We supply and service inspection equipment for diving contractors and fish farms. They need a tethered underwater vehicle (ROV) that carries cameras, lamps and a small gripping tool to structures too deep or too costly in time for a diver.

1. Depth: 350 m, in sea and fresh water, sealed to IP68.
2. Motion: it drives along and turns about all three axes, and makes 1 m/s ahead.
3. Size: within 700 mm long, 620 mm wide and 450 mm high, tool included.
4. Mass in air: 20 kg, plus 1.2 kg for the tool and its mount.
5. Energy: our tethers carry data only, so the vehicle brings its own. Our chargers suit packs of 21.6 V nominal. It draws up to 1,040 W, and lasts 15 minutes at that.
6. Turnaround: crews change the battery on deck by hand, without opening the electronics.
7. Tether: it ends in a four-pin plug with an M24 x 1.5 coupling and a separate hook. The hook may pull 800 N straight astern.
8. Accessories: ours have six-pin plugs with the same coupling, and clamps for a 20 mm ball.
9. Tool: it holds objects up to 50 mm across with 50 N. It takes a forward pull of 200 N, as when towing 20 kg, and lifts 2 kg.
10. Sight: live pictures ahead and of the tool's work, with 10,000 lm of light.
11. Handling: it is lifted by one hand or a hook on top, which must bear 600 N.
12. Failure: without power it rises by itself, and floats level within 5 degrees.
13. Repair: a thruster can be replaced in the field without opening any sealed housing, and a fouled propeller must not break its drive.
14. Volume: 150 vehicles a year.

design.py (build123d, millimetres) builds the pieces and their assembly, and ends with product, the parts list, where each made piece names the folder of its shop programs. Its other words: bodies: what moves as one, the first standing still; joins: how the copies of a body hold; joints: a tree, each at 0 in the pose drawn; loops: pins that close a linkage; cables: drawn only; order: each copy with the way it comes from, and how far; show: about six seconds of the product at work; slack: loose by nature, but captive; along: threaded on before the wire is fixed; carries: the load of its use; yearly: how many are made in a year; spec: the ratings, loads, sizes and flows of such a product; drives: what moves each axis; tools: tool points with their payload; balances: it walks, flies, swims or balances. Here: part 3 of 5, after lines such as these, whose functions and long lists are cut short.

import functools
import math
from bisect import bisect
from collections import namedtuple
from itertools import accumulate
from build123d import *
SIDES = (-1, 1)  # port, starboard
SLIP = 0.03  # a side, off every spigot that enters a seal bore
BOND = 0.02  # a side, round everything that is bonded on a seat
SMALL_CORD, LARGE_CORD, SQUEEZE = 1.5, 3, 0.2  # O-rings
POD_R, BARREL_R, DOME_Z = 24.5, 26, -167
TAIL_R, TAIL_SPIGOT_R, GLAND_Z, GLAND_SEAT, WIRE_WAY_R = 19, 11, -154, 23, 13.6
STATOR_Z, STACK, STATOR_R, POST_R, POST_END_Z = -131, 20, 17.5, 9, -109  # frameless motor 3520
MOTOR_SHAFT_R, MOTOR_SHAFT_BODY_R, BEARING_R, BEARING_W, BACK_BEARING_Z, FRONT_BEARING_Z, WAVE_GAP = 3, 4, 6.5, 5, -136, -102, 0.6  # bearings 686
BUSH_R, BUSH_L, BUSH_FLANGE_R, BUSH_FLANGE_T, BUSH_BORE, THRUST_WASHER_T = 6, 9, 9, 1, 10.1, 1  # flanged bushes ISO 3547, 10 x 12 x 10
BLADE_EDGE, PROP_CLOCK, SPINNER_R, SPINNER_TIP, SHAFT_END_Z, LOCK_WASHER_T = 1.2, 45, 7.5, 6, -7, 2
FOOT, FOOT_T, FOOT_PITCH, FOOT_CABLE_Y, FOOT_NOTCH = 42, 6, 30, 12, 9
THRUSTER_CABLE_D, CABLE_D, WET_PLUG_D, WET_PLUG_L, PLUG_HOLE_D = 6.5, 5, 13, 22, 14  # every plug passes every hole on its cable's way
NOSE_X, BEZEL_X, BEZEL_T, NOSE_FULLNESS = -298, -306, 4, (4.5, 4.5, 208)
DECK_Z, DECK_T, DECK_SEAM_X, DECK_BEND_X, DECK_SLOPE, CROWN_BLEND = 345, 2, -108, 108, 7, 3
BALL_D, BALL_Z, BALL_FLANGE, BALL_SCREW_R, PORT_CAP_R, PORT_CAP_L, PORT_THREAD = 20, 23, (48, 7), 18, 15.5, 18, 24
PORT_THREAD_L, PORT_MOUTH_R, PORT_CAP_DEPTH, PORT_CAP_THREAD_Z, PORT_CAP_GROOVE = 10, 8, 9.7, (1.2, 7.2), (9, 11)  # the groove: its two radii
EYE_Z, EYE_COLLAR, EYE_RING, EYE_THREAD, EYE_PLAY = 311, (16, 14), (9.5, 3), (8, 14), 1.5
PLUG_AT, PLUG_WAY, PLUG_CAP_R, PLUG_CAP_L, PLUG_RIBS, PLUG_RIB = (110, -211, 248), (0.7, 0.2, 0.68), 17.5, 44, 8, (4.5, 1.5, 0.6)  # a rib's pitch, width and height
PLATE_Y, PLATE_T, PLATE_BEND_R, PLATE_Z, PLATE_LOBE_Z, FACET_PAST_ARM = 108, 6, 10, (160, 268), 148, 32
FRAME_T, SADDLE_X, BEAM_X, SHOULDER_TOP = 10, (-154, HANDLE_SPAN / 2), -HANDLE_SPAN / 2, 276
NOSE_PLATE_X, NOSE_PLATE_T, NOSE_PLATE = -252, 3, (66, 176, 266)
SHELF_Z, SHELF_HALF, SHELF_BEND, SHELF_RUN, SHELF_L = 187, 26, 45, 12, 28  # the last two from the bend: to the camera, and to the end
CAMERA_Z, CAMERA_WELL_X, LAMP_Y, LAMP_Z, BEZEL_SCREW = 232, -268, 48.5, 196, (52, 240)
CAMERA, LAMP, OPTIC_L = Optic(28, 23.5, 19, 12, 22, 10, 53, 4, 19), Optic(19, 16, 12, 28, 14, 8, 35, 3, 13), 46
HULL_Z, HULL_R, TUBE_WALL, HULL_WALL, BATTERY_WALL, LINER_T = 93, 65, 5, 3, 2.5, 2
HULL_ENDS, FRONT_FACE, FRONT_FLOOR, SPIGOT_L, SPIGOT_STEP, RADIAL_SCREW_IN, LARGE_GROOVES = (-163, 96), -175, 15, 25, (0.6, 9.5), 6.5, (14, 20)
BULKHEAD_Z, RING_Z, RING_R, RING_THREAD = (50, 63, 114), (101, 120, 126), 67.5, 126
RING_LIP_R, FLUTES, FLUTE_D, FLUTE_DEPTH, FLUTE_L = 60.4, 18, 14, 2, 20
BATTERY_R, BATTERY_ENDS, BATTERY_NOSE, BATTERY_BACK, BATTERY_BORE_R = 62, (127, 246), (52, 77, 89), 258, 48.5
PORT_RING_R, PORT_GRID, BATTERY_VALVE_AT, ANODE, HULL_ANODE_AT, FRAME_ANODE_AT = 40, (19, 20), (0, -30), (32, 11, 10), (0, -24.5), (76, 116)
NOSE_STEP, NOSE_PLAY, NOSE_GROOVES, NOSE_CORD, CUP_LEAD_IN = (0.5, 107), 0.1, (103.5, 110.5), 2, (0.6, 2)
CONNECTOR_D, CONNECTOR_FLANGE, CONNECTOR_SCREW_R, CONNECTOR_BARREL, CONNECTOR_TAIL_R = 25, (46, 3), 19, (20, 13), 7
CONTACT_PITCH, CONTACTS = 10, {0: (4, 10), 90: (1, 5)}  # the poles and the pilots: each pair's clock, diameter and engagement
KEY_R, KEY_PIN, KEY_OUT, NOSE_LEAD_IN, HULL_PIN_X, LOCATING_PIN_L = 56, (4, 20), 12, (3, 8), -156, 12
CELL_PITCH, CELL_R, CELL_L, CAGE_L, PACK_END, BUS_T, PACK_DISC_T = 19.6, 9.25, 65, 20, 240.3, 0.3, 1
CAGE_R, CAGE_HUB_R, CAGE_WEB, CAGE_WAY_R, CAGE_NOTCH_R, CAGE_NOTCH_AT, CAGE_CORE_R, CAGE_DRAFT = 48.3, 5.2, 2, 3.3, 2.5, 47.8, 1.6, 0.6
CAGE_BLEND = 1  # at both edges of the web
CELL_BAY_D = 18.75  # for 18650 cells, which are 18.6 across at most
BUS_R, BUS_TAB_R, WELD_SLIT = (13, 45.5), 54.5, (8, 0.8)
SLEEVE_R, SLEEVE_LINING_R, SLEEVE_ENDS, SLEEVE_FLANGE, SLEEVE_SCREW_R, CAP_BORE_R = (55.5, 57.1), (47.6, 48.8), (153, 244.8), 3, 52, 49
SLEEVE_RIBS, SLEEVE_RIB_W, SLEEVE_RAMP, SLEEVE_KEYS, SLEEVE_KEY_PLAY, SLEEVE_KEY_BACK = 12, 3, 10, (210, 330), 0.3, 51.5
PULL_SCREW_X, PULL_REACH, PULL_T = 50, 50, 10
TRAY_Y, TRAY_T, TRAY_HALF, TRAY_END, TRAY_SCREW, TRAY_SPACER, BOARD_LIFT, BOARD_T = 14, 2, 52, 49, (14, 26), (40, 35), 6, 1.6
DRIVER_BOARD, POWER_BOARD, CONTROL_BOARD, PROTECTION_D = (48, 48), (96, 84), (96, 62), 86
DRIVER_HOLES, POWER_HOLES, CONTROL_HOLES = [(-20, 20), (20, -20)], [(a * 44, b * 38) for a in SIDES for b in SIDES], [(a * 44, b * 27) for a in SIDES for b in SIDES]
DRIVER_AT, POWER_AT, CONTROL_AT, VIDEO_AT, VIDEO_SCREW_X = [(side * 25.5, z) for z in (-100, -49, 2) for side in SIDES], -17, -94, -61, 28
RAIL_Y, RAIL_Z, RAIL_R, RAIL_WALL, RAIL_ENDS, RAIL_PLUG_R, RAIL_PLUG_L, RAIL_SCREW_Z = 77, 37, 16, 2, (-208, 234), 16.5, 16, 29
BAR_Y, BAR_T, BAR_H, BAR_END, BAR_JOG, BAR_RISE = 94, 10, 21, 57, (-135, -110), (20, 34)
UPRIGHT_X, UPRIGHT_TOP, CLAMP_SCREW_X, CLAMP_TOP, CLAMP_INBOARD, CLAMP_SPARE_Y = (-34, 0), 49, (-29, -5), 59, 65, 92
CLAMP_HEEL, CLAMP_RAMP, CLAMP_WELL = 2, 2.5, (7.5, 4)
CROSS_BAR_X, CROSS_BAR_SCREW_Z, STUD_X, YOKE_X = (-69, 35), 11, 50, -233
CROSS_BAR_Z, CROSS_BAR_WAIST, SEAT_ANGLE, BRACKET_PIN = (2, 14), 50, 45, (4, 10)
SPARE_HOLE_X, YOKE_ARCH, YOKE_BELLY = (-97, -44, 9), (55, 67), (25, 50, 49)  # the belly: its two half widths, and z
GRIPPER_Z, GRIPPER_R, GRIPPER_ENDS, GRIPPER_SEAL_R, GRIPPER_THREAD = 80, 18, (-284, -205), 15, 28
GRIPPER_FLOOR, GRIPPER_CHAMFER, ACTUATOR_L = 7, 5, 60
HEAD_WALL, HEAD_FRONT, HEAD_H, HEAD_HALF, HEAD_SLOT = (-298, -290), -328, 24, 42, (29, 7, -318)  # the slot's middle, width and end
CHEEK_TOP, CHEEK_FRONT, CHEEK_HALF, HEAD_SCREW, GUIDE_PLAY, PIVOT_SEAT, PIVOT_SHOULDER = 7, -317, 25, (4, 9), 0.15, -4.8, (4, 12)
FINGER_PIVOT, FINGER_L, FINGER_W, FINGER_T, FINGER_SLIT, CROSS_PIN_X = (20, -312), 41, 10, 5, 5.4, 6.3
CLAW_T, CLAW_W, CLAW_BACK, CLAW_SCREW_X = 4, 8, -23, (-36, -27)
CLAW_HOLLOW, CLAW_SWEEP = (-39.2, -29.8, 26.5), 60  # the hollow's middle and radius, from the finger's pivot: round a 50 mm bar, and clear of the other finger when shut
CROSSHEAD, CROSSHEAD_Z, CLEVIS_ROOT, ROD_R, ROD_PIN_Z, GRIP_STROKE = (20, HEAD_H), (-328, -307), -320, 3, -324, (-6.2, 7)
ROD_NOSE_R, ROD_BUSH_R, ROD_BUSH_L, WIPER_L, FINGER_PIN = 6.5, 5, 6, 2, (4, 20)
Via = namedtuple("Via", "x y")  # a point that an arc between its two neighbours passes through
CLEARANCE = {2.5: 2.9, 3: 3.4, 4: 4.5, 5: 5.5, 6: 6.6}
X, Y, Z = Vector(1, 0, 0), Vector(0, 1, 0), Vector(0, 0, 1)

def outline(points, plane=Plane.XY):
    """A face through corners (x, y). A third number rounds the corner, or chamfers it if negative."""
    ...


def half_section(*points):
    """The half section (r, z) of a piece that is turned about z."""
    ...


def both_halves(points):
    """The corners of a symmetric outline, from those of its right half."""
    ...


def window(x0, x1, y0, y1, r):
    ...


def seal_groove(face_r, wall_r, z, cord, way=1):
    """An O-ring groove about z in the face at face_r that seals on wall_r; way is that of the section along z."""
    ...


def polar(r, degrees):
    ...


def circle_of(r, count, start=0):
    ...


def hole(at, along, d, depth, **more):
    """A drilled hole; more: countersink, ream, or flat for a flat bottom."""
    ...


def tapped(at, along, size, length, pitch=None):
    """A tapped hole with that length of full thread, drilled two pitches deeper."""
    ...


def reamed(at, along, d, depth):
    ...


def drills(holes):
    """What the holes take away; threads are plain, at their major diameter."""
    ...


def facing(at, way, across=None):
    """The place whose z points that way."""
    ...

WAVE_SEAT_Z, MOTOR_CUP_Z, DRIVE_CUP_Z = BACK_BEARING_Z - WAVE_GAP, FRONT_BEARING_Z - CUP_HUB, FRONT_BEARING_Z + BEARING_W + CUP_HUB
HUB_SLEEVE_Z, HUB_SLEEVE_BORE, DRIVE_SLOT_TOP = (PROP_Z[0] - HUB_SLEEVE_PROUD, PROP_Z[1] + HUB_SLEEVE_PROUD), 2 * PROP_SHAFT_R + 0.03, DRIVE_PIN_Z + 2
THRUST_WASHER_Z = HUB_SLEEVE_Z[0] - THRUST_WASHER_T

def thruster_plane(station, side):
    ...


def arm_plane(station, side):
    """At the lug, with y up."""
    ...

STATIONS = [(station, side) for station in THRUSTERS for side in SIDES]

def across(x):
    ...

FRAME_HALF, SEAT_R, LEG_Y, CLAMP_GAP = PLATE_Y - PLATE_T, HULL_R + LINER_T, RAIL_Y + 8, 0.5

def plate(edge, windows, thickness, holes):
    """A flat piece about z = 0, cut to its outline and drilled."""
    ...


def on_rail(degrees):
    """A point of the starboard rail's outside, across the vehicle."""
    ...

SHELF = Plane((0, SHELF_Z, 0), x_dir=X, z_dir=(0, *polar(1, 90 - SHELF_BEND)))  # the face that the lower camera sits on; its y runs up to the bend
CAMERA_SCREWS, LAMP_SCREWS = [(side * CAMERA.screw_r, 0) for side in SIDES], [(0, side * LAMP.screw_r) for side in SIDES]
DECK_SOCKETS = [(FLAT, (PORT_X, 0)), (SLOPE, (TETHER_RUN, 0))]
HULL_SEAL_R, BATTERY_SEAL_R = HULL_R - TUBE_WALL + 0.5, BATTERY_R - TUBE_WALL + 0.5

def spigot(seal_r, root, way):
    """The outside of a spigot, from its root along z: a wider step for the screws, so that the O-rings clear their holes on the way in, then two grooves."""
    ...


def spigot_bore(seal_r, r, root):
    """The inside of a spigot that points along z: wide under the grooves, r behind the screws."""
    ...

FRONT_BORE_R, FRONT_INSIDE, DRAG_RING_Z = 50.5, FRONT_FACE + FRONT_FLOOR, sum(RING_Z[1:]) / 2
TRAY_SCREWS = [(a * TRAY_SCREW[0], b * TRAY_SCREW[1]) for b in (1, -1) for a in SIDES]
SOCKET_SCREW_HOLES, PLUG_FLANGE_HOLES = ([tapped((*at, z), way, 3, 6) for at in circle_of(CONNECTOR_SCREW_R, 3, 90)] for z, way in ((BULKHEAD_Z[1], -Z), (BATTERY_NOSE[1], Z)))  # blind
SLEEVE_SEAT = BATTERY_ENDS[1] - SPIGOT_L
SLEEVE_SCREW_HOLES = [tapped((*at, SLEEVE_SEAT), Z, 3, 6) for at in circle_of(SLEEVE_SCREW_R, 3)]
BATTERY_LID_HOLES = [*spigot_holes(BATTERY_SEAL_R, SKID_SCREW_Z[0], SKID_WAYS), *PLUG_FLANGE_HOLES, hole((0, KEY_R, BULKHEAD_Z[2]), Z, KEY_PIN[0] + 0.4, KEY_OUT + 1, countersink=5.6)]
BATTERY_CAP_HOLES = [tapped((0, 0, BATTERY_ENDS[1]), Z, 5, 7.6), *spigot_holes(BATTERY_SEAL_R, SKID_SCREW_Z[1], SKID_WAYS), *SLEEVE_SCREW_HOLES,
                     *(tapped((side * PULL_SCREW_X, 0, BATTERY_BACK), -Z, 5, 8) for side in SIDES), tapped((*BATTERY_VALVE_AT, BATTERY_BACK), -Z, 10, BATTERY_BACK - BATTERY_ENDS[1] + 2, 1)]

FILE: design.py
def make_battery_lid():
    """The bulkhead's key enters its flange before the contacts meet, and two O-rings on its nose keep the sea from them. A third, in its neck, drags on the locking ring, which therefore can't shake loose."""
    (nose_r, tip, floor), (step, step_z), root, face, neck_r = BATTERY_NOSE, NOSE_STEP, BATTERY_ENDS[0], BULKHEAD_Z[2], BATTERY_R - 2
    inner, outer = (seal_groove(r, r + NOSE_PLAY, z, NOSE_CORD) for r, z in zip((nose_r, nose_r + step), NOSE_GROOVES))
    with BuildPart() as part:
        revolve(half_section((CONNECTOR_D / 2, tip), (nose_r - NOSE_LEAD_IN[0], tip), (nose_r, tip + NOSE_LEAD_IN[1]), *inner, (nose_r, step_z), (nose_r + step, step_z + step), *outer, (nose_r + step, face),
                             (BATTERY_R - 0.5, face, -0.4), (BATTERY_R - 0.5, RING_Z[1]), (neck_r, RING_Z[1]), *seal_groove(neck_r, RING_LIP_R - 0.1, DRAG_RING_Z, SMALL_CORD), (neck_r, root),
                             *spigot(BATTERY_SEAL_R, root, 1), *spigot_bore(BATTERY_SEAL_R, BATTERY_BORE_R, root), (BATTERY_BORE_R, floor), (CONNECTOR_D / 2, floor)), Axis.Z)
        add(drills(BATTERY_LID_HOLES), mode=Mode.SUBTRACT)
    return part.part


def make_battery_cap():
    root = BATTERY_ENDS[1]
    with BuildPart() as part:
        revolve(half_section((0, BATTERY_BACK), (BATTERY_R, BATTERY_BACK, 3), (BATTERY_R, root), *spigot(BATTERY_SEAL_R, root, -1),
                             (CAP_BORE_R, SLEEVE_SEAT, -0.5), (CAP_BORE_R, root), (0, root)), Axis.Z)
        add(drills(BATTERY_CAP_HOLES), mode=Mode.SUBTRACT)
    return part.part


PULL_FOOT = 10
PULL_HOLES = [hole((side * PULL_SCREW_X, PULL_FOOT, 0), -Y, CLEARANCE[5], PULL_FOOT + 1) for side in SIDES]


def make_battery_pull():
    leg = PULL_SCREW_X - 7
    return plate(both_halves([(leg - 10, PULL_REACH - 11, 8), (leg - 10, 0), (PULL_SCREW_X + 8, 0), (PULL_SCREW_X + 8, PULL_FOOT, 2), (leg, PULL_FOOT, 2), (leg, PULL_REACH, 16)]), [], PULL_T, PULL_HOLES)


CELL_OUTER_R = CELL_PITCH / (2 * math.sin(math.radians(15)))
GROUP_CELLS = [*(polar(CELL_PITCH, a) for a in (0, 60)), *(polar(CELL_OUTER_R, a) for a in (-15, 15, 45, 75))]  # six in parallel
GROUP_TURNS, LAYER_L, WIRE_HOLE_R = (0, 120, 240), CELL_L + 2 * BUS_T, CELL_PITCH * (math.cos(math.radians(30)) + 0.5)
LAYER_Z = (PACK_END - 1.5 * LAYER_L, PACK_END - 0.5 * LAYER_L)


def drafted(r, length, way):
    """A round body about the mould's parting; it narrows (-1) or widens (1) toward both ends."""
    end_r = r + way * length / 2 * math.tan(math.radians(CAGE_DRAFT))
    return Solid.revolve(half_section((0, -length / 2), (end_r, -length / 2), (r, 0), (end_r, length / 2), (0, length / 2)), 360, Axis.Z)


def make_cell_cage():
    """Holds a layer of eighteen cells on the tie rod and clear of the capsule's wall, with ways for the plus lead, and notches in its rim for the taps and the sleeve's keys."""
    pocket = drafted(CELL_BAY_D / 2, CAGE_L, 1)
    with BuildPart() as part:
        add(drafted(CAGE_R, CAGE_L, -1))
        add(drafted(CELL_R - 1, CAGE_L, 1), mode=Mode.SUBTRACT)
        Cylinder(CELL_R, CAGE_WEB)
        add(drafted(CAGE_HUB_R, LAYER_L, -1))
        fillet(part.faces().filter_by(Plane.XY).filter_by_position(Axis.Z, -CAGE_WEB, CAGE_WEB).edges(), CAGE_BLEND)
        add(drafted(CLEARANCE[5] / 2, LAYER_L, 1), mode=Mode.SUBTRACT)
        with PolarLocations(0, len(GROUP_TURNS)), Locations(GROUP_CELLS):
            add(pocket, mode=Mode.SUBTRACT)
        with PolarLocations(WIRE_HOLE_R, 6, 30):
            add(drafted(CAGE_WAY_R, CAGE_L, 1), mode=Mode.SUBTRACT)
        with PolarLocations(CAGE_NOTCH_AT, 6, 30):
            add(drafted(CAGE_NOTCH_R, CAGE_L, 1), mode=Mode.SUBTRACT)
        with PolarLocations(CAGE_R - CAGE_WEB - CAGE_CORE_R, 6):
            add(drafted(CAGE_CORE_R, CAGE_L, 1), mode=Mode.SUBTRACT)
    return part.part


def cell_strip(groups, tab=(), ear=()):
    """Nickel-plated steel strip over so many groups of six cells, with a slit between the two spot welds of each cell. Leads are soldered to it before it goes on the cells."""
    (inner, outer), turns = BUS_R, GROUP_TURNS[:groups]
    last, middle = turns[-1], 30 + turns[-1] / 2
    rim = [Via(*polar(outer, -10)), *tab, Via(*polar(outer, 70))] if tab else [Via(*polar(outer, middle))]
    with BuildPart() as part:
        with BuildSketch():
            add(outline([polar(inner, -15), polar(WIRE_HOLE_R, -14), polar(outer, -26), *rim, polar(outer, 86 + last), *(ear or [polar(WIRE_HOLE_R, 74 + last)]), polar(inner, 75 + last), Via(*polar(inner, middle))]))
            for turn in turns:
                with Locations([Rot(0, 0, turn + math.degrees(math.atan2(y, x))) * Pos(math.hypot(x, y), 0) for x, y in GROUP_CELLS]):
                    SlotOverall(*WELD_SLIT, mode=Mode.SUBTRACT)
            if ear:
                with Locations((0, WIRE_HOLE_R)):
                    Circle(1.7, mode=Mode.SUBTRACT)
        extrude(amount=BUS_T)
    return part.part


def make_bus_plate():
    """A pole of the pack; the plus lead stands in its ear."""
    return cell_strip(1, ear=[(4, WIRE_HOLE_R + 5), (-3.5, WIRE_HOLE_R + 4, 2), (-3.5, WIRE_HOLE_R - 4, 2), (4, WIRE_HOLE_R - 5)])


def make_bridge_plate():
    """Puts two groups of one layer in series."""
    return cell_strip(2)


def make_tab_plate():
    """Two lie back to back between the layers. Their tabs stand out past the cells, where the electrodes reach both sides and weld them together."""
    return cell_strip(1, [polar(BUS_R[1], 3), (*polar(BUS_TAB_R, 8), 2), polar(BUS_TAB_R, 23), polar(BUS_TAB_R, 37), (*polar(BUS_TAB_R, 52), 2), polar(BUS_R[1], 57)])


def make_pack_sleeve():
    """Screwed to the cap. It covers the live tabs before the tube goes over them, and lines the cap's bore. Its ribs seat the rear cage as the lid seats the front one,
    and two keys in the notches of both cages keep the pack from turning, so the tie nuts need only be snug.."""
    (inner, outer), (bore, lining_r), (front, back), flange = SLEEVE_R, SLEEVE_LINING_R, SLEEVE_ENDS, SLEEVE_SEAT - SLEEVE_FLANGE
    seat, root, key_r = LAYER_Z[1] - CAGE_L / 2, sum(SLEEVE_R) / 2, CAGE_NOTCH_R - SLEEVE_KEY_PLAY
    crest = CAGE_NOTCH_AT - key_r
    with BuildPart() as rib:
        extrude(outline([(root, seat - SLEEVE_RAMP), (root, flange), (BATTERY_BORE_R, flange), (BATTERY_BORE_R, seat)], Plane.XZ), SLEEVE_RIB_W / 2, both=True)
    with BuildPart() as key:
        extrude(outline([(root, -key_r), (root, key_r), (CAGE_NOTCH_AT, key_r), Via(crest, 0), (CAGE_NOTCH_AT, -key_r)], Plane.XY.offset(LAYER_Z[0])), flange - LAYER_Z[0], dir=Z)
        extrude(outline([(crest - 1, flange), (crest - 1, LAYER_Z[0], -3), (SLEEVE_KEY_BACK, LAYER_Z[0], -1), (SLEEVE_KEY_BACK, front), (outer, front), (outer, flange)], Plane.XZ),
                CAGE_NOTCH_R, both=True, mode=Mode.INTERSECT)
    with BuildPart() as part:
        revolve(half_section((inner, front), (outer, front, -0.6), (outer, SLEEVE_SEAT), (lining_r, SLEEVE_SEAT), (lining_r, back, -0.3), (bore, back), (bore, flange, -0.6), (inner, flange)), Axis.Z)
        with PolarLocations(0, SLEEVE_RIBS, 180 / SLEEVE_RIBS):
            add(rib.part)
        with Locations([Rot(0, 0, clock) for clock in SLEEVE_KEYS]):
            add(key.part)
        add(drills([hole(Vector(h["at"]) - Z * SLEEVE_FLANGE, Z, CLEARANCE[3], SLEEVE_FLANGE) for h in SLEEVE_SCREW_HOLES]), mode=Mode.SUBTRACT)
    return part.part


def make_pack_insulator():
    """Lies between the pack's back and the cap, with a hole before the relief valve."""
    with BuildPart() as part:
        with BuildSketch():
            Circle(CAP_BORE_R - 0.5)
            Circle(CLEARANCE[5] / 2, mode=Mode.SUBTRACT)
            with Locations(BATTERY_VALVE_AT):
                Circle(4, mode=Mode.SUBTRACT)
        extrude(amount=PACK_DISC_T)
    return part.part


def board_place(x, z, side):
    """On the upper (1) or lower (-1) tray."""
    return facing((x, side * (TRAY_Y + TRAY_T + BOARD_LIFT), z), Y * side, X)


DRIVER_PLACES, POWER_PLACE, CONTROL_PLACE = [board_place(x, z, -1) for x, z in DRIVER_AT], board_place(0, POWER_AT, 1), board_place(0, CONTROL_AT, 1)
BOARD_POSTS = {1: [place * Pos(*at) for place, holes in ((POWER_PLACE, POWER_HOLES), (CONTROL_PLACE, CONTROL_HOLES)) for at in holes],
               -1: [place * Pos(*at) for place in DRIVER_PLACES for at in DRIVER_HOLES]}
TRAY_NECK, TRAY_SHOULDER, TRAY_FLANGE, TRAY_SLOT = 22, (-144, -128), 32, (-28, 28, 28, 40)
TRAY_PLAN = both_halves([(TRAY_NECK, FRONT_INSIDE + 2 * TRAY_T), (TRAY_NECK, TRAY_SHOULDER[0], 4), (TRAY_HALF, TRAY_SHOULDER[1], 4), (TRAY_HALF, TRAY_END, -1)])


def tray_holes(side):
    """A tray is drawn as the upper one; the lower is turned half round."""
    holes = [hole((side * post.position.X, TRAY_Y + TRAY_T, post.position.Z), -Y, 4.2, TRAY_T + 1) for post in BOARD_POSTS[side]]
    holes += [hole((x, TRAY_SCREW[1], FRONT_INSIDE), Z, CLEARANCE[4], TRAY_T + 1) for x, _ in TRAY_SCREWS[:2]]
    holes += [hole((way * TRAY_SPACER[0], TRAY_Y + TRAY_T, TRAY_SPACER[1]), -Y, CLEARANCE[3], TRAY_T + 1) for way in SIDES]
    return holes + [hole((way * VIDEO_SCREW_X, TRAY_Y + TRAY_T, VIDEO_AT), -Y, CLEARANCE[3], TRAY_T + 1) for way in SIDES if side > 0]


def tray(side):
    """Carries boards, and leads their heat into the front cap."""
    t, face, top = TRAY_T, FRONT_INSIDE, Plane((0, TRAY_Y + TRAY_T, 0), x_dir=X, z_dir=-Y)
    with BuildPart() as part:
        extrude(outline(TRAY_PLAN, top), t, dir=-Y)
        extrude(outline([(TRAY_Y, face + 2 * t), (TRAY_Y, face, 2 * t), (TRAY_FLANGE, face), (TRAY_FLANGE, face + t), (TRAY_Y + t, face + t, t), (TRAY_Y + t, face + 2 * t)], Plane.YZ), TRAY_NECK, both=True)
        extrude(outline(window(*TRAY_SLOT, 4), top), t, dir=-Y, mode=Mode.SUBTRACT)
        add(drills(tray_holes(side)), mode=Mode.SUBTRACT)
    return part.part


def make_upper_tray():
    return tray(1)


def make_lower_tray():
    return tray(-1)


def bare_board(size, holes, pegs=()):
    with BuildPart() as part:
        with BuildSketch():
            RectangleRounded(*size, 2)
            with Locations(holes):
                Circle(1.6, mode=Mode.SUBTRACT)
            for at in pegs:
                with Locations(at):
                    Circle(1.2, mode=Mode.SUBTRACT)
        extrude(amount=BOARD_T)
    return part.part


def make_driver_board():
    return bare_board(DRIVER_BOARD, DRIVER_HOLES)


POWER_FUSES = {"PORT": (-14, -13), "STARBOARD": (14, -13), "AUX": (0, 2)}  # each holder has a peg under its middle


def make_power_board():
    return bare_board(POWER_BOARD, POWER_HOLES, POWER_FUSES.values())


def make_control_board():
    return bare_board(CONTROL_BOARD, CONTROL_HOLES)


PROTECTION_WIRES = {"minus": (20, -28), "plus": (24, 14), "out plus": (5, 15), "out minus": (-20, -28)}
PROTECTION_PLUGS = {**PROTECTION_WIRES, "taps": (-22, 16), "thermistor": (-22, 22), "pilot": (0, 37)}


def make_protection_board():
    with BuildPart() as part:
        with BuildSketch():
            Circle(PROTECTION_D / 2)
            Circle(CLEARANCE[5] / 2, mode=Mode.SUBTRACT)
            with Locations(list(PROTECTION_WIRES.values())):
                Circle(2.2, mode=Mode.SUBTRACT)
        extrude(amount=BOARD_T)
    return part.part


# ======== Cameras and lamps

MODULE_SCREWS, OPTIC_FLANGE_Z = [(0, side * 14) for side in SIDES], OPTIC_L - 13


def optic_holes(optic):
    screws = CAMERA_SCREWS if optic is CAMERA else LAMP_SCREWS
    return [*(tapped((*at, 0), Z, optic.screw, 8.1) for at in screws), *(tapped((*at, optic.floor), -Z, 2.5, 6.8) for at in MODULE_SCREWS if optic is CAMERA)]


def optic_gland(optic):
    return {**tapped((0, 0, 0), Z, 8, 8, 1), "depth": optic.floor + 1}


def optic_housing(optic):
    """The window rests on a shoulder and seals on its edge."""
    r, seat, bore, end = optic.thread / 2, OPTIC_L - optic.glass_t, optic.glass_r + 0.1, OPTIC_L - 0.2
    with BuildPart() as part:
        revolve(half_section((0, 0), (optic.body, 0, -0.5), (optic.body, OPTIC_FLANGE_Z), (optic.r, OPTIC_FLANGE_Z), (optic.r, OPTIC_L - 9.5),
                             (r - 0.8, OPTIC_L - 9.5), (r - 0.8, OPTIC_L - 7.5), (r, OPTIC_L - 7.5), (r, end, -0.6), (bore, end, -0.4),
                             *seal_groove(bore, optic.glass_r, seat + optic.glass_t / 2, SMALL_CORD, -1), (bore, seat), (optic.bore, seat), (optic.bore, optic.floor), (0, optic.floor)), Axis.Z)
        add(drills([optic_gland(optic), *optic_holes(optic)]), mode=Mode.SUBTRACT)
    return part.part


def window_ring(optic):
    r, start = optic.thread / 2, OPTIC_L - 9
    with BuildPart() as part:
        revolve(half_section((r, start), (optic.r, start), (optic.r, OPTIC_L + 2.5, -1), (optic.glass_r - 2.5, OPTIC_L + 2.5, -1), (optic.glass_r - 2.5, OPTIC_L),
                             (r + 0.2, OPTIC_L), (r + 0.2, OPTIC_L - 2), (r, OPTIC_L - 2)), Axis.Z)
    return part.part


def make_camera_housing():
    return optic_housing(CAMERA)


def make_lamp_housing():
    return optic_housing(LAMP)


def make_camera_ring():
    return window_ring(CAMERA)


def make_lamp_ring():
    return window_ring(LAMP)


# ======== Tool bracket and gripper

BAR_FRONT, BAR_PANEL, BAR_PANEL_DEPTH = YOKE_X - 7, (UPRIGHT_X[0] + 3, UPRIGHT_X[1] - 3, 3, 42), 1.5
BAR_SCREWS, YOKE_SCREW_HOLE = [(x, CROSS_BAR_SCREW_Z) for x in CROSS_BAR_X], hole((YOKE_X, BAR_RISE[0], 0), Y, CLEARANCE[5], BAR_RISE[1] - BAR_RISE[0] + 1)
SIDE_BAR_HOLES = [*(hole((*at, side * BAR_T / 2), Z * -side, CLEARANCE[5], BAR_T / 2 + 1, countersink=11.3) for at in BAR_SCREWS for side in SIDES),
                  *(tapped((x, UPRIGHT_TOP, 0), -Y, 4, 11.6) for x in CLAMP_SCREW_X), tapped((STUD_X, BAR_H, 0), -Y, 5, 10),
                  YOKE_SCREW_HOLE, *(tapped((x, CROSS_BAR_SCREW_Z, BAR_T / 2), -Z, 4, BAR_T + 2) for x in SPARE_HOLE_X)]
CROSS_BAR_HOLES = [*(tapped((side * BAR_Y, CROSS_BAR_SCREW_Z, 0), X * -side, 5, 11.5) for side in SIDES),
                   *(reamed((side * RAIL_Y, RAIL_Z - RAIL_R, 0), -Y, BRACKET_PIN[0] - 0.02, BRACKET_PIN[1] - RAIL_WALL + 0.5) for side in SIDES)]
CLAMP_X, CLAMP_L = sum(UPRIGHT_X) / 2, UPRIGHT_X[1] - UPRIGHT_X[0]
CLAMP_WELLS = [hole((BAR_Y + BAR_T / 2, CLAMP_TOP, x - CLAMP_X), -Y, *CLAMP_WELL, flat=True) for x in CLAMP_SCREW_X]
CLAMP_PLATE_HOLES = [*(hole(well["at"], -Y, CLEARANCE[4], CLAMP_TOP - UPRIGHT_TOP + 0.5) for well in CLAMP_WELLS),
                     hole((CLAMP_SPARE_Y, CLAMP_TOP, 0), -Y, CLEARANCE[4], CLAMP_TOP - UPRIGHT_TOP + 0.5, countersink=9)]
STRAP_SCREW_Y, STRAP_EAR = GRIPPER_R + 9, 8
YOKE_HOLES = [*(tapped((side * (BAR_Y + BAR_T / 2), BAR_RISE[1], 0), Y, 5, 12.5) for side in SIDES), *(tapped((side * STRAP_SCREW_Y, GRIPPER_Z - CLAMP_GAP, 0), -Y, 4, 9) for side in SIDES)]
STRAP_HOLES = [hole((side * STRAP_SCREW_Y, CLAMP_GAP + STRAP_EAR, 0), -Y, CLEARANCE[4], STRAP_EAR + 1) for side in SIDES]


def make_side_bar():
    """Alike on both faces, so that it serves to port and to starboard."""
    with BuildPart() as part:
        add(plate([(BAR_FRONT, BAR_RISE[0], 1), (BAR_JOG[0], BAR_RISE[0], 8), (BAR_JOG[1], 0, 8), (BAR_END, 0, 1), (BAR_END, BAR_H, 1), (UPRIGHT_X[1], BAR_H, 2), (UPRIGHT_X[1], UPRIGHT_TOP),
                   (UPRIGHT_X[0], UPRIGHT_TOP), (UPRIGHT_X[0], BAR_H, 2), (BAR_JOG[1], BAR_H, 8), (BAR_JOG[0] + 6, BAR_RISE[1], 8), (BAR_FRONT, BAR_RISE[1], 1)], [], BAR_T, SIDE_BAR_HOLES))
        for side in SIDES:
            extrude(outline(window(*BAR_PANEL, 3.5), Plane.XY.offset(side * BAR_T / 2)), BAR_PANEL_DEPTH, dir=Z * -side, mode=Mode.SUBTRACT)
    return part.part


def make_cross_bar():
    """The clamp's lower jaw: each rail lies in a seat, on a pin that enters its wall and takes the tow.."""
    (low, high), outboard = CROSS_BAR_Z, on_rail(SEAT_ANGLE - 90)
    return plate(both_halves([(BAR_Y, low), (BAR_Y, outboard[1], 1), outboard, Via(*on_rail(-90)), on_rail(-90 - SEAT_ANGLE), (RAIL_Y - RAIL_R, outboard[1], 2), (CROSS_BAR_WAIST, high, 8)]),
                 [], FRAME_T, CROSS_BAR_HOLES)


def clamp_section():
    outside, under = BAR_Y + BAR_T, UPRIGHT_TOP + CLAMP_GAP
    lip = math.degrees(math.asin((under - RAIL_Z) / RAIL_R))
    return outline([(CLAMP_INBOARD, under), on_rail(180 - lip), Via(*on_rail(90)), on_rail(lip), (outside - CLAMP_HEEL - CLAMP_RAMP, under, 8), (outside - CLAMP_HEEL, UPRIGHT_TOP),
                    (outside, UPRIGHT_TOP), (outside, CLAMP_TOP, -0.5), (CLAMP_INBOARD, CLAMP_TOP, 2)])


def make_clamp_plate():
    """The upper jaw. It rocks on its heel and stands clear of the upright elsewhere: two screws at 2 N m press the rail into the cross bars' seats with 770 N."""
    with BuildPart() as part:
        extrude(clamp_section(), CLAMP_L / 2, both=True)
        add(drills(CLAMP_WELLS + CLAMP_PLATE_HOLES), mode=Mode.SUBTRACT)
    return part.part


def make_yoke():
    """The bracket's front cross member, with the lower half of the gripper's clamp. It arches over the rails' ends, so that the trim weights come out under it."""
    top, ear, (under, over), outside = GRIPPER_Z - CLAMP_GAP, STRAP_SCREW_Y + 5, YOKE_ARCH, BAR_Y + BAR_T
    narrow, wide, belly = YOKE_BELLY
    return plate(both_halves([Via(0, GRIPPER_Z - GRIPPER_R), (math.sqrt(GRIPPER_R ** 2 - CLAMP_GAP ** 2), top), (ear, top), (ear, over, 5), (outside, over, 20), (outside, BAR_RISE[1]),
                              (BAR_Y, BAR_RISE[1]), (BAR_Y, under, RAIL_R), (wide, under, 20), (narrow, belly, 20)]), [], FRAME_T, YOKE_HOLES)


def make_gripper_strap():
    ear, top, r = STRAP_SCREW_Y + 5, CLAMP_GAP + STRAP_EAR, GRIPPER_R + 6
    return plate(both_halves([Via(0, GRIPPER_R), (math.sqrt(GRIPPER_R ** 2 - CLAMP_GAP ** 2), CLAMP_GAP), (ear, CLAMP_GAP), (ear, top, 1), (math.sqrt(r * r - top * top), top), Via(*polar(r, 55)), (0, r)]),
                 [], FRAME_T, STRAP_HOLES)


GRIPPER_CAP_END = GRIPPER_ENDS[0] + 10.5
GRIPPER_GLAND, ACTUATOR_THREAD = tapped((0, 0, GRIPPER_ENDS[1]), -Z, 8, GRIPPER_FLOOR + 2, 1), tapped((0, 0, GRIPPER_CAP_END), -Z, 12, 8, 1)
HEAD_SCREWS, HEAD_WALL_T = [(a * HEAD_SCREW[0], b * HEAD_SCREW[1]) for a in SIDES for b in SIDES], HEAD_WALL[1] - HEAD_WALL[0]
GRIPPER_CAP_HOLES = [tapped((*at, HEAD_WALL[1]), Z, 3, 6.8) for at in HEAD_SCREWS]
PIVOT_BORES = [hole((side * FINGER_PIVOT[0], CHEEK_TOP, FINGER_PIVOT[1]), -Y, PIVOT_SHOULDER[0], CHEEK_TOP - PIVOT_SEAT, flat=True) for side in SIDES]
PIVOT_THREADS = [tapped((side * FINGER_PIVOT[0], PIVOT_SEAT, FINGER_PIVOT[1]), -Y, 3, HEAD_H / 2 + PIVOT_SEAT + 1) for side in SIDES]
HEAD_HOLES = [reamed((0, 0, HEAD_WALL[1]), -Z, 2 * ROD_NOSE_R, HEAD_WALL_T + 1), *(hole((*at, HEAD_WALL[1]), -Z, CLEARANCE[3], HEAD_WALL_T + 1) for at in HEAD_SCREWS)]
CROSSHEAD_HOLES = [reamed((0, 0, CROSSHEAD_Z[0]), Z, 2 * ROD_R + 0.03, CROSSHEAD_Z[1] - CROSSHEAD_Z[0] + 1), reamed((CROSSHEAD[0] / 2, 0, ROD_PIN_Z), -X, 2.48, CROSSHEAD[0] + 1),
                   *(reamed((side * CROSS_PIN_X, CROSSHEAD[1] / 2, FINGER_PIVOT[1]), -Y, 3.98, CROSSHEAD[1] + 1) for side in SIDES)]
FINGER_HOLES = [reamed((0, 0, FINGER_T / 2), -Z, 4.05, FINGER_T + 1), *(tapped((x, 0, FINGER_T / 2), -Z, 3, FINGER_T + 2) for x in CLAW_SCREW_X)]
CLAW_HOLES = [hole((x, 0, CLAW_T / 2), -Z, CLEARANCE[3], CLAW_T + 1) for x in CLAW_SCREW_X]


def make_gripper_tube():
    """Houses the actuator. Its chamfer leaves the hull's plugs room to be drawn."""
    (front, back), r = GRIPPER_ENDS, GRIPPER_THREAD / 2
    with BuildPart() as part:
        revolve(half_section((GRIPPER_SEAL_R, front, -0.5), (GRIPPER_R, front, -0.3), (GRIPPER_R, back, -GRIPPER_CHAMFER), (0, back), (0, back - GRIPPER_FLOOR), (12.5, back - GRIPPER_FLOOR),
                             (12.5, front + 13), (r + 0.3, front + 13), (r + 0.3, front + 11), (r, front + 11), (r, front + 5), (GRIPPER_SEAL_R, front + 5)), Axis.Z)
        add(drills([GRIPPER_GLAND]), mode=Mode.SUBTRACT)
    return part.part


def make_gripper_cap():
    """Carries the actuator. Its nose centres the head, and holds the rod's wiper and bush ahead of the O-ring."""
    (tip, face), root, r, spigot_r, recess = HEAD_WALL, GRIPPER_ENDS[0], GRIPPER_THREAD / 2, GRIPPER_SEAL_R - SLIP, ROD_R + SMALL_CORD * (1 - SQUEEZE)
    with BuildPart() as part:
        revolve(half_section((recess, face), (ROD_BUSH_R, face), (ROD_BUSH_R, tip, -0.3), (ROD_NOSE_R - SLIP, tip, -0.4), (ROD_NOSE_R - SLIP, face),
                             (GRIPPER_R, face, -0.3), (GRIPPER_R, root, -0.3), (spigot_r, root), *seal_groove(spigot_r, GRIPPER_SEAL_R, root + 2.2, SMALL_CORD),
                             (spigot_r, root + 4.5, -0.3), (r - 0.8, root + 4.5), (r - 0.8, root + 6), (r, root + 6), (r, GRIPPER_CAP_END, -0.6),
                             (ROD_R + 0.1, GRIPPER_CAP_END), (ROD_R + 0.1, face + 2), (recess, face + 2)), Axis.Z)
        add(drills([ACTUATOR_THREAD, *GRIPPER_CAP_HOLES]), mode=Mode.SUBTRACT)
    return part.part


HEAD_UNDERSIDE, GUIDE_HALF, GUIDE_CORNER = Plane((0, -HEAD_H / 2, 0), x_dir=X, z_dir=-Y), CROSSHEAD[0] / 2 + GUIDE_PLAY, 3.2
SLIT_END = HEAD_WALL[0] - 2.5

def head_floor(slots=True):
    x, width, end = HEAD_SLOT
    slot = [(GUIDE_HALF, HEAD_WALL[0], GUIDE_CORNER), (GUIDE_HALF, HEAD_FRONT, 1),
            (x - width / 2, HEAD_FRONT, 1), (x - width / 2, end), Via(x, end + width / 2), (x + width / 2, end), (x + width / 2, HEAD_FRONT, 1)]
    return outline(both_halves([*slot * slots, (HEAD_HALF, HEAD_FRONT, 1), (HEAD_HALF, -303, 4), (CHEEK_HALF, HEAD_WALL[1])]), HEAD_UNDERSIDE)


def head_step(front):
    return outline(both_halves([(CHEEK_HALF, front, 3), (CHEEK_HALF, HEAD_WALL[1])]), HEAD_UNDERSIDE)


def finger_slit(start, end):
    return outline([(-FINGER_SLIT / 2, start), (FINGER_SLIT / 2, start), (FINGER_SLIT / 2, end), (-FINGER_SLIT / 2, end)], Plane.YZ)


def make_gripper_head():
    """A fork that guides the crosshead, with an ear to each side. Each finger lies level with the rod, between the floor and a cheek, which both bear its pivot."""
    with BuildPart() as part:
        extrude(head_floor(), (HEAD_H - FINGER_SLIT) / 2, dir=Y)
        extrude(head_step(CHEEK_FRONT), HEAD_H / 2 + CHEEK_TOP, dir=Y)
        extrude(head_step(HEAD_WALL[0]), HEAD_H, dir=Y)
        extrude(outline(window(-GUIDE_HALF, GUIDE_HALF, HEAD_FRONT, HEAD_WALL[0], GUIDE_CORNER), HEAD_UNDERSIDE), HEAD_H, dir=Y, mode=Mode.SUBTRACT)
        extrude(finger_slit(HEAD_FRONT, SLIT_END), HEAD_HALF, both=True, mode=Mode.SUBTRACT)
        add(drills(PIVOT_BORES + PIVOT_THREADS + HEAD_HOLES), mode=Mode.SUBTRACT)
    return part.part


CROSSHEAD_CHAMFER = 1


def crosshead_section():
    width, height = CROSSHEAD
    return outline(window(-width / 2, width / 2, -height / 2, height / 2, 1.5), Plane.XY.offset(CROSSHEAD_Z[0]))


def make_crosshead():
    """A clevis round the fingers' forks: their load meets the rod on its axis, and each pin is held at both ends."""
    with BuildPart() as part:
        extrude(crosshead_section(), CROSSHEAD_Z[1] - CROSSHEAD_Z[0], dir=Z)
        chamfer(part.faces().sort_by(Axis.Z)[0].edges(), CROSSHEAD_CHAMFER)
        extrude(finger_slit(CLEVIS_ROOT, CROSSHEAD_Z[1]), CROSSHEAD[0], both=True, mode=Mode.SUBTRACT)
        add(drills(CROSSHEAD_HOLES), mode=Mode.SUBTRACT)
    return part.part


def make_finger():
    """A bell crank about its origin; its fork ends on an arc that clears the rod, and two threads near the tip take the claw's screws."""
    w, tip, slot, root = FINGER_W / 2, FINGER_W / 2 - FINGER_L, 2.1, CROSS_PIN_X + 0.7 - FINGER_PIVOT[0]
    prong = lambda x: (x, -math.sqrt((FINGER_PIVOT[0] - ROD_R - 0.4) ** 2 - x * x))
    return plate([(tip, w), Via(-FINGER_L, 0), (tip, -w), (-w - 0.5, -w, 2), prong(-w - 0.5), prong(-slot), (-slot, root), Via(0, root + slot), (slot, root), prong(slot), prong(w + 0.5), (w + 0.5, w, w)],
                 [], FINGER_T, FINGER_HOLES)


def make_claw():
    """Closes in front of what the fingers hold. One lies above the fingers and one below, so that they pass each other."""
    x, y, inner = CLAW_HOLLOW
    outer = inner + CLAW_W
    on_claw = lambda r, degrees: (x + polar(r, 90 + degrees)[0], y + polar(r, 90 + degrees)[1])
    return plate([(CLAW_BACK, y + inner, 1), on_claw(inner, 0), Via(*on_claw(inner, CLAW_SWEEP / 2)), on_claw(inner, CLAW_SWEEP), Via(*on_claw(inner + CLAW_W / 2, CLAW_SWEEP + 7.5)),
                  on_claw(outer, CLAW_SWEEP), Via(*on_claw(outer, CLAW_SWEEP / 2)), on_claw(outer, 0), (CLAW_BACK, y + outer, 1)], [], CLAW_T, CLAW_HOLES)


# ======== Bought parts, drawn to their outer sizes

HEADS = {"ISO4762": {2.5: (4.5, 2.5, 2), 3: (5.5, 3, 2.5), 4: (7, 4, 3), 5: (8.5, 5, 4)}, "ISO7380": {3: (5.7, 1.65, 2), 4: (7.6, 2.2, 2.5), 5: (9.5, 2.75, 3)},
         "ISO10642": {3: (6.72, 1.86, 2), 4: (8.96, 2.48, 2.5), 5: (11.2, 3.1, 3), 6: (13.44, 3.72, 4)}, "TAPPING": {2.2: (4.2, 1.8, 1.3)}}  # across, high, key


def turned(*points, hexagon=None, holes=()):
    """A round bought part; hexagon: across flats, from, to."""
    with BuildPart() as part:
        revolve(half_section(*points), Axis.Z)
        if hexagon:
            with BuildSketch(Plane.XY.offset(hexagon[1])):
                RegularPolygon(hexagon[0] / 2, 6, major_radius=False)
                if bore := min(p[0] for p in points):
                    Circle(bore, mode=Mode.SUBTRACT)
            extrude(amount=hexagon[2] - hexagon[1])
        if holes:
            add(drills(holes), mode=Mode.SUBTRACT)
    return part.part


def sleeve(inner, outer, start, end):
    return turned((inner, start), (outer, start), (outer, end), (inner, end))


@functools.cache
def screw(standard, d, length):
    across_head, high, key = HEADS[standard][d]
    r, big = d / 2, across_head / 2
    head = {"ISO4762": [(r, 0), (big, 0), (big, high, -0.1 * d), (0, high)], "ISO10642": [(r, -high), (big, 0), (0, 0)]}.get(
        standard, [(r, 0), (big, 0), (big, 0.2 * high), Via(0.75 * big, 0.7 * high), (0.45 * big, high), (0, high)])
    tip = [(0.2, -length), (r, 0.8 * d - length)] if standard == "TAPPING" else [(r, -length, -0.11 * d)]
    with BuildPart() as part:
        revolve(half_section((0, -length), *tip, *head), Axis.Z)
        with BuildSketch(Plane.XY.offset(0 if standard == "ISO10642" else high)):
            RegularPolygon(key / 2, 6, major_radius=False)
        extrude(amount=-0.4 * d, mode=Mode.SUBTRACT)
    return part.part


def nut(d, flats, high):
    return turned((d / 2, 0), (flats / 2 - 0.5, 0), (flats / 2 - 0.5, high), (d / 2, high), hexagon=(flats, 0, high))


def lock_nut(d, flats, high, collar):
    return turned((d / 2, 0), (flats / 2 - 0.2, 0), (flats / 2 - 0.2, high + collar, -0.4), (d / 2, high + collar), hexagon=(flats, 0, high))


def set_screw(d, length):
    with BuildPart() as part:
        revolve(half_section((0, -length), (d / 2, -length, -0.11 * d), (d / 2, 0), (0, 0)), Axis.Z)
        with BuildSketch():
            RegularPolygon(d / 4, 6, major_radius=False)
        extrude(amount=-0.4 * d, mode=Mode.SUBTRACT)
    return part.part


def wave_washer():
    """Drawn flat, and 0.2 into the ring that it presses."""
    return sleeve(BEARING_R - 1.2, BEARING_R - 0.1, 0, WAVE_GAP + 0.2)


def flanged_bush():
    """Pressed in; the shaft's collar and the thrust washer keep both from walking out."""
    bore_r, r = BUSH_BORE / 2, BUSH_R + 0.02
    return turned((bore_r, -BUSH_L), (r, -BUSH_L, -0.5), (r, 0), (BUSH_FLANGE_R, 0), (BUSH_FLANGE_R, BUSH_FLANGE_T), (bore_r, BUSH_FLANGE_T, -0.3))


def pin(d, length):
    return turned((0, 0), (d / 2, 0, -0.1 * d), (d / 2, length, -0.1 * d), (0, length))


def o_ring(bore, cord):
    with BuildPart() as part:
        Torus((bore + cord) / 2, cord / 2)
    return part.part


def penetrator(thread, flats, shank, high, bore=CABLE_D + 0.2):
    """Its face with the O-ring lies on z = 0; the seal that squeezes the cable lies between the two bores. Neither is drawn"""
    bores = [hole((0, 0, high), -Z, bore, high - 6, flat=True), hole((0, 0, -shank), Z, bore, shank, flat=True)]
    return turned((0, -shank), (thread / 2, -shank), (thread / 2, 0), (flats / 2 - 0.3, 0), (flats / 2 - 0.3, high, -1), (0, high), hexagon=(flats, 0, 5), holes=bores if bore else ())


POD_GLAND_BOSS, POD_GLAND_L = (18, 7), 11


def pod_penetrator():
    """A round boss on the pod's flank; the jacket ends inside it, and the three cores go on through the shank."""
    (d, high), neck = POD_GLAND_BOSS, POD_R - GLAND_SEAT + 0.2
    return turned((0, -6), (4, -6), (4, 0), (6, 0), (6, neck), (d / 2, neck), (d / 2, high, -0.8), (4.8, high), (4.8, POD_GLAND_L), (0, POD_GLAND_L), hexagon=(10, high, POD_GLAND_L),
                  holes=[hole((0, 0, POD_GLAND_L), -Z, THRUSTER_CABLE_D + 0.2, 5, flat=True), hole((0, 0, -6), Z, 5.4, 6, flat=True, countersink=6.8)])


ELBOW_OUT = (6, 0, 12)


def elbow_penetrator():
    return turned((0, -6), (4, -6), (4, 0), (6, 0), (6, ELBOW_OUT[2] + 4, 2), (0, ELBOW_OUT[2] + 4), holes=[hole(ELBOW_OUT, -X, 5.2, 6, flat=True), hole((0, 0, -6), Z, 5.2, 6, flat=True)])


def grommet():
    """Its plug fills the side plate's hole, under the arm's foot, and its neck lines the foot's notch."""
    bore, r, neck = THRUSTER_CABLE_D / 2 + 0.05, PLUG_HOLE_D / 2 + 0.05, FOOT_NOTCH / 2 - 0.1
    return turned((bore, -PLATE_T), (r, -PLATE_T, -0.5), (r, 0), (neck, 0), (neck, FOOT_T + 1, -0.5), (bore, FOOT_T + 1))


def hull_socket():
    """A keyed bulkhead socket, with the cable's moulded plug (or a blank) locked in it by a screw sleeve."""
    r = WET_PLUG_D / 2
    return turned((0, -12), (5, -12), (5, 0), (r, 0), (r, 5), (r - 1, 5), (r - 1, 7), (r, 7), (r, WET_PLUG_L - 4, -0.5), (r - 1.5, WET_PLUG_L - 4), (r - 2, WET_PLUG_L), (0, WET_PLUG_L), hexagon=(14, 0, 5))


def deck_socket(riser, flats=None):
    """Its lead is moulded on in line, and passes the deck's hole and the nut with its plug."""
    r = flats / 2 - 0.2 if flats else 14
    return turned((0, -DECK_TAIL), (5, -DECK_TAIL), (6, -11), (8, -11), (8, 0), (r, 0), (r, riser), (PORT_THREAD / 2, riser), (PORT_THREAD / 2, riser + PORT_THREAD_L, -1),
                  (PORT_MOUTH_R, riser + PORT_THREAD_L), (PORT_MOUTH_R, riser + 2), (0, riser + 2), hexagon=flats and (flats, 0, riser - 3))


DECK_TAIL, TETHER_FLATS, PLUG_FLATS, BARREL_TIP = 15, 27, 16, BATTERY_NOSE[1] - CONNECTOR_FLANGE[1] - CONNECTOR_BARREL[1]
PORT_RISER, TETHER_RISER, PLUG_TAIL, SOCKET_TAIL = 4, 9, -46, BULKHEAD_Z[0] - 6


def cable_plug():
    ribs = [p for z in range(PLUG_TAIL + 2, -28, 2) for p in ((5, z), (5.6, z), (5.6, z + 1), (5, z + 1))]
    with BuildPart() as part:
        revolve(half_section((0, PLUG_TAIL), (5, PLUG_TAIL), *ribs, (5, -28), (6.5, -28, 1), (6.5, -25), (8.5, -25), (10.5, -17), (10.5, -8), (13.5, -8, 1), (13.5, 0),
                             (PORT_THREAD / 2, 0), (PORT_THREAD / 2, PORT_THREAD_L, -1), (0, PORT_THREAD_L)), Axis.Z)
        with BuildSketch(Plane.XY.offset(-15)), PolarLocations(PLUG_FLATS, 2):
            Rectangle(PLUG_FLATS, PORT_THREAD)
        extrude(amount=-10, mode=Mode.SUBTRACT)
    return part.part


def contacts():
    return [(at, d, engaged) for clock, (d, engaged) in CONTACTS.items() for at in circle_of(CONTACT_PITCH / 2, 2, clock)]


def flange_holes(tapped_holes):
    return [hole(h["at"], -Vector(h["along"]), CLEARANCE[h["tap"]], CONNECTOR_FLANGE[1] + 1) for h in tapped_holes]


def battery_socket():
    """Its pins stand in a well, clear of fingers. Three screws clock it, and squeeze the O-ring in its flange."""
    (inside, floor, _), (flange_d, flange_t), r, tail_r = BULKHEAD_Z, CONNECTOR_FLANGE, CONNECTOR_D / 2 - 0.05, CONNECTOR_TAIL_R
    well_r, mouth, bottom = CONNECTOR_BARREL[0] / 2 + 0.2, BATTERY_NOSE[1] - flange_t - 1, BARREL_TIP - 0.5
    with BuildPart() as part:
        revolve(half_section((0, SOCKET_TAIL), (tail_r, SOCKET_TAIL), (tail_r, inside), (r, inside), (r, floor), (flange_d / 2, floor), (flange_d / 2, floor + flange_t), (r, floor + flange_t),
                             (r, mouth), (well_r, mouth, -1), (well_r, bottom), (0, bottom)), Axis.Z)
        for at, d, engaged in contacts():
            with Locations((*at, bottom - 1)):
                add(pin(d, engaged + 1.5))
        add(drills(flange_holes(SOCKET_SCREW_HOLES)), mode=Mode.SUBTRACT)
    return part.part


def battery_plug():
    """Its sprung sleeves lie inside an insulating barrel."""
    (_, tip, floor), (flange_d, flange_t), r, barrel_r, tail_r = BATTERY_NOSE, CONNECTOR_FLANGE, CONNECTOR_D / 2 - 0.05, CONNECTOR_BARREL[0] / 2, CONNECTOR_TAIL_R
    return turned((0, BARREL_TIP), (barrel_r, BARREL_TIP, -1), (barrel_r, tip - flange_t), (flange_d / 2, tip - flange_t), (flange_d / 2, tip), (r, tip), (r, floor), (tail_r, floor), (tail_r, floor + 5), (0, floor + 5),
                  holes=[*(hole((*at, BARREL_TIP), Z, d, engaged + 1, flat=True) for at, d, engaged in contacts()), *flange_holes(PLUG_FLANGE_HOLES)])


def cell():
    return turned((0, 0), (CELL_R, 0, -0.4), (CELL_R, CELL_L - 1.2, -0.4), (3.3, CELL_L - 1.2), (3.3, CELL_L), (0, CELL_L))


def stator():
    """Twelve teeth, with the winding heads standing out at both ends."""
    bore, top = POST_R + BOND, STATOR_Z + STACK
    with BuildPart() as part:
        revolve(half_section((bore, STATOR_Z), (POST_R + 2, STATOR_Z), (POST_R + 2, STATOR_Z - 2.3, 1), (STATOR_R - 1, STATOR_Z - 2.3, 1), (STATOR_R - 1, STATOR_Z), (STATOR_R, STATOR_Z),
                             (STATOR_R, top), (STATOR_R - 1, top), (STATOR_R - 1, top + 2.3, 1), (POST_R + 2, top + 2.3, 1), (POST_R + 2, top), (bore, top)), Axis.Z)
        with BuildSketch(Plane.XY.offset(STATOR_Z - 3)), PolarLocations(STATOR_R, 12, 15):
            Rectangle(7, 1.2)
        extrude(amount=STACK + 6, mode=Mode.SUBTRACT)
    return part.part


def liner():
    """Half a ring of rubber, drawn free: the clamp squeezes it by 0.3. It is punched for the pin that locates the hull."""
    inner, outer = HULL_R - 0.3, SEAT_R
    with BuildPart() as part:
        extrude(outline(both_halves([Via(0, inner), polar(inner, 2), polar(outer, 2), Via(*polar(outer, 46)), (0, outer)])), FRAME_T / 2, both=True)
        add(drills([hole((0, outer, HULL_PIN_X - SADDLE_X[0]), -Y, 3.2, LINER_T + 1)]), mode=Mode.SUBTRACT)
    return part.part


def block(*size, holes=()):
    with BuildPart() as part:
        Box(*size, align=(Align.CENTER, Align.CENTER, Align.MIN))
        if holes:
            add(drills(holes), mode=Mode.SUBTRACT)
    return part.part


def camera_module():
    floor = CAMERA.floor
    return turned((0, floor), (17, floor), (17, floor + 2), (11, floor + 2), (11, floor + 12), (7, floor + 12), (7, floor + 18), (9, floor + 18), (9, floor + 21), Via(5, floor + 22.5), (0, floor + 23),
                  holes=[hole((*at, floor), Z, CLEARANCE[2.5], 3) for at in MODULE_SCREWS])


def led_module():
    r, floor = LAMP.bore - 0.3, LAMP.floor
    return turned((0, floor), (r, floor), (r, floor + 9), (r - 0.8, floor + 9), (7.5, floor + 2.5), (0, floor + 2.5))


def eye_bolt():
    (d, collar), (size, shank) = EYE_COLLAR, EYE_THREAD
    with BuildPart() as part:
        revolve(half_section((0, -shank), (size / 2, -shank, -0.8), (size / 2, 0), (d / 2, 0), (d / 2, collar, -1), (0, collar)), Axis.Z)
        with Locations(Location((0, 0, collar + EYE_RING[0] - 1), (90, 0, 0))):
            Torus(*EYE_RING)
    return part.part


STANDOFF_SIZES = {"Nose standoff": (5, SADDLE_X[0] - FRAME_T / 2 - NOSE_PLATE_X - NOSE_PLATE_T), "Bezel standoff": (4, NOSE_PLATE_X - BEZEL_X - BEZEL_T)}


def hex_standoff(d, length):
    return turned((0, -d - 3), (d / 2, -d - 3, -0.5), (d / 2, 0), (d / 2 + 1, 0), (d / 2 + 1, length), (0, length), hexagon=(d + 3, 0, length), holes=[tapped((0, 0, length), -Z, d, 12)])


def tray_spacer():
    return turned((1.5, -TRAY_Y), (2.5, -TRAY_Y), (2.5, TRAY_Y), (1.5, TRAY_Y), hexagon=(5.5, -TRAY_Y, TRAY_Y))


def shoulder_screw():
    r, length = PIVOT_SHOULDER[0] / 2 - 0.01, PIVOT_SHOULDER[1]
    return turned((0, -7), (1.5, -7, -0.3), (1.5, 0), (r, 0), (r, length), (3.5, length), (3.5, length + 3, -0.3), (0, length + 3), holes=[hole((0, 0, length + 3), -Z, 2.2, 1.5)])


def rod_bush():
    """Pressed in against the shoulder; it closes the O-ring's recess."""
    bore, r = ROD_R + 0.025, ROD_BUSH_R + 0.02
    return turned((bore, 0, -0.3), (r, 0), (r, ROD_BUSH_L, -0.3), (bore, ROD_BUSH_L))


def rod_wiper():
    """Drawn free: its lip is 0.1 tight on the rod."""
    r = ROD_BUSH_R + 0.04
    return turned((ROD_R - 0.1, 0), (r, 0), (r, WIPER_L), (ROD_R + 0.5, WIPER_L))


ACTUATOR_BACK = GRIPPER_CAP_END + ACTUATOR_L


def actuator_case():
    """Thrust bearing, gearhead and motor lie in line behind the rod."""
    nose, bore = GRIPPER_CAP_END - 6.5, ROD_R + 0.05
    return turned((bore, nose), (6, nose), (6, GRIPPER_CAP_END), (11.5, GRIPPER_CAP_END), (11.5, ACTUATOR_BACK), (0, ACTUATOR_BACK), (0, -261), (bore, -261))


def actuator_rod():
    tip = CROSSHEAD_Z[0] + 1
    return turned((0, tip), (ROD_R, tip, -0.5), (ROD_R, -268.5), (0, -268.5), holes=[hole((ROD_R, 0, ROD_PIN_Z), -X, 2.5, 7)])


# ======== Where every copy stands

HERE, FLIP = Location(), Rot(180, 0, 0)
PODS = [thruster_plane(*station).location for station in STATIONS]
SHAFTS = [pod * Rot(0, 0, PROP_CLOCK) for pod in PODS]
ARMS = [arm_plane(*station).location for station in STATIONS]
CORNERS, MIDDLES, RIGHT_HANDED, LEFT_HANDED = (0, 1, 4, 5), (2, 3), (0, 3, 4), (1, 2, 5)
HULL, GRIPPER = across(0) * Pos(0, HULL_Z, 0), across(0) * Pos(0, GRIPPER_Z, 0)
CAMERAS = [facing((NOSE_PLATE_X, 0, CAMERA_Z), -X, Y), across(NOSE_PLATE_X) * SHELF.location * Pos(0, -SHELF_RUN) * FLIP]
LAMPS = [facing((NOSE_PLATE_X, side * LAMP_Y, LAMP_Z), -X, Y) for side in SIDES]
RAILS = [across(0) * Pos(side * RAIL_Y, RAIL_Z, 0) for side in SIDES]
BARS = [facing((0, side * (BAR_Y + BAR_T / 2), 0), -Y, X) for side in SIDES]
CLAMPS = [across(CLAMP_X) * Rot(0, 90 - 90 * side, 0) for side in SIDES]
SOCKETS = [plane.location * Pos(*at, DECK_T) for plane, at in DECK_SOCKETS]
PLUG, PULL = facing(PLUG_AT, -Vector(PLUG_WAY), Z.cross(Vector(PLUG_WAY))), HULL * Pos(0, 0, BATTERY_BACK) * Rot(90, 0, 0)
PACK_FRONT, NUT_H, THERMISTOR_AT = PACK_END - 2 * LAYER_L, 4.7, polar(30, 255)
PROTECTION_PLACE = Pos(0, 0, PACK_FRONT - NUT_H) * FLIP
on_front_cap = lambda *spots: [HULL * Pos(*at, FRONT_FACE) * FLIP for at in spots]
ANODES = [*on_front_cap(HULL_ANODE_AT), facing((SADDLE_X[0] - FRAME_T / 2, *FRAME_ANODE_AT), -X, Z)]
SKIDS = [HULL * Rot(0, 0, math.degrees(math.atan2(RAIL_Z - HULL_Z, side * RAIL_Y))) for side in SIDES]
GROUPS = [HULL * Pos(0, 0, z) * Rot(0, 0, turn) for z in LAYER_Z for turn in GROUP_TURNS]
up = lambda z: Pos(0, 0, z)
RAIL_FLOATS = ("Long rail float", "Short rail float")
PIVOTS = [Pos(FINGER_PIVOT[1], side * FINGER_PIVOT[0], GRIPPER_Z) * (FLIP if side < 0 else HERE) for side in SIDES]
CLAWS = [pivot * Pos(0, 0, (FINGER_T + CLAW_T) / 2) for pivot in PIVOTS]
RAIL_PLUGS = [rail * up(z) * Rot(0, turn, 0) for rail in RAILS for z, turn in zip(RAIL_ENDS, (180, 0))]
CAPS = [shoulder * up(PORT_THREAD_L - PORT_CAP_DEPTH) for shoulder in (SOCKETS[0] * up(PORT_RISER), SOCKETS[1] * up(TETHER_RISER), PLUG)]
GRIPPER_LEAD_WAY = Vector(0, PORT_GRID[0] / 2, HULL_Z + PORT_GRID[1] / 2 - GRIPPER_Z)  # up between two of the hull's plugs


def on(parents, *places):
    return [parent * place for parent in parents for place in places or [HERE]]


def heads(holes, lift=0):
    """Screws that go into these holes, their heads lift above the mouths."""
    return [facing(Vector(h["at"]) - Vector(h["along"]) * lift, -Vector(h["along"])) for h in holes]


def on_deck(plane, spots, lift):
    return [plane.location * Pos(*at, lift) for at in spots]


def seal_rings(ends):
    return on([HULL], *(up(end + way * z) for end, way in zip(ends, (1, -1)) for z in LARGE_GROOVES))


PLACES = {
    **{name: PODS for name in ("Pod housing", "Pod cap", "Pod nose", "Pod tail", "Barrier", "Motor shaft", "Duct", "Spider", "Spinner", "Stator")},
    "Lock washer": on(PODS, up(HUB_SLEEVE_Z[1])),
    "Propeller shaft": SHAFTS,
    "Hub sleeve": SHAFTS,
    "Magnet cup": on(PODS, up(MOTOR_CUP_Z) * FLIP),
    "Coupling cup": on(PODS, up(DRIVE_CUP_Z)),
    "Wave washer": on(PODS, up(WAVE_SEAT_Z)),
    "Thrust washer": on(PODS, up(THRUST_WASHER_Z)),
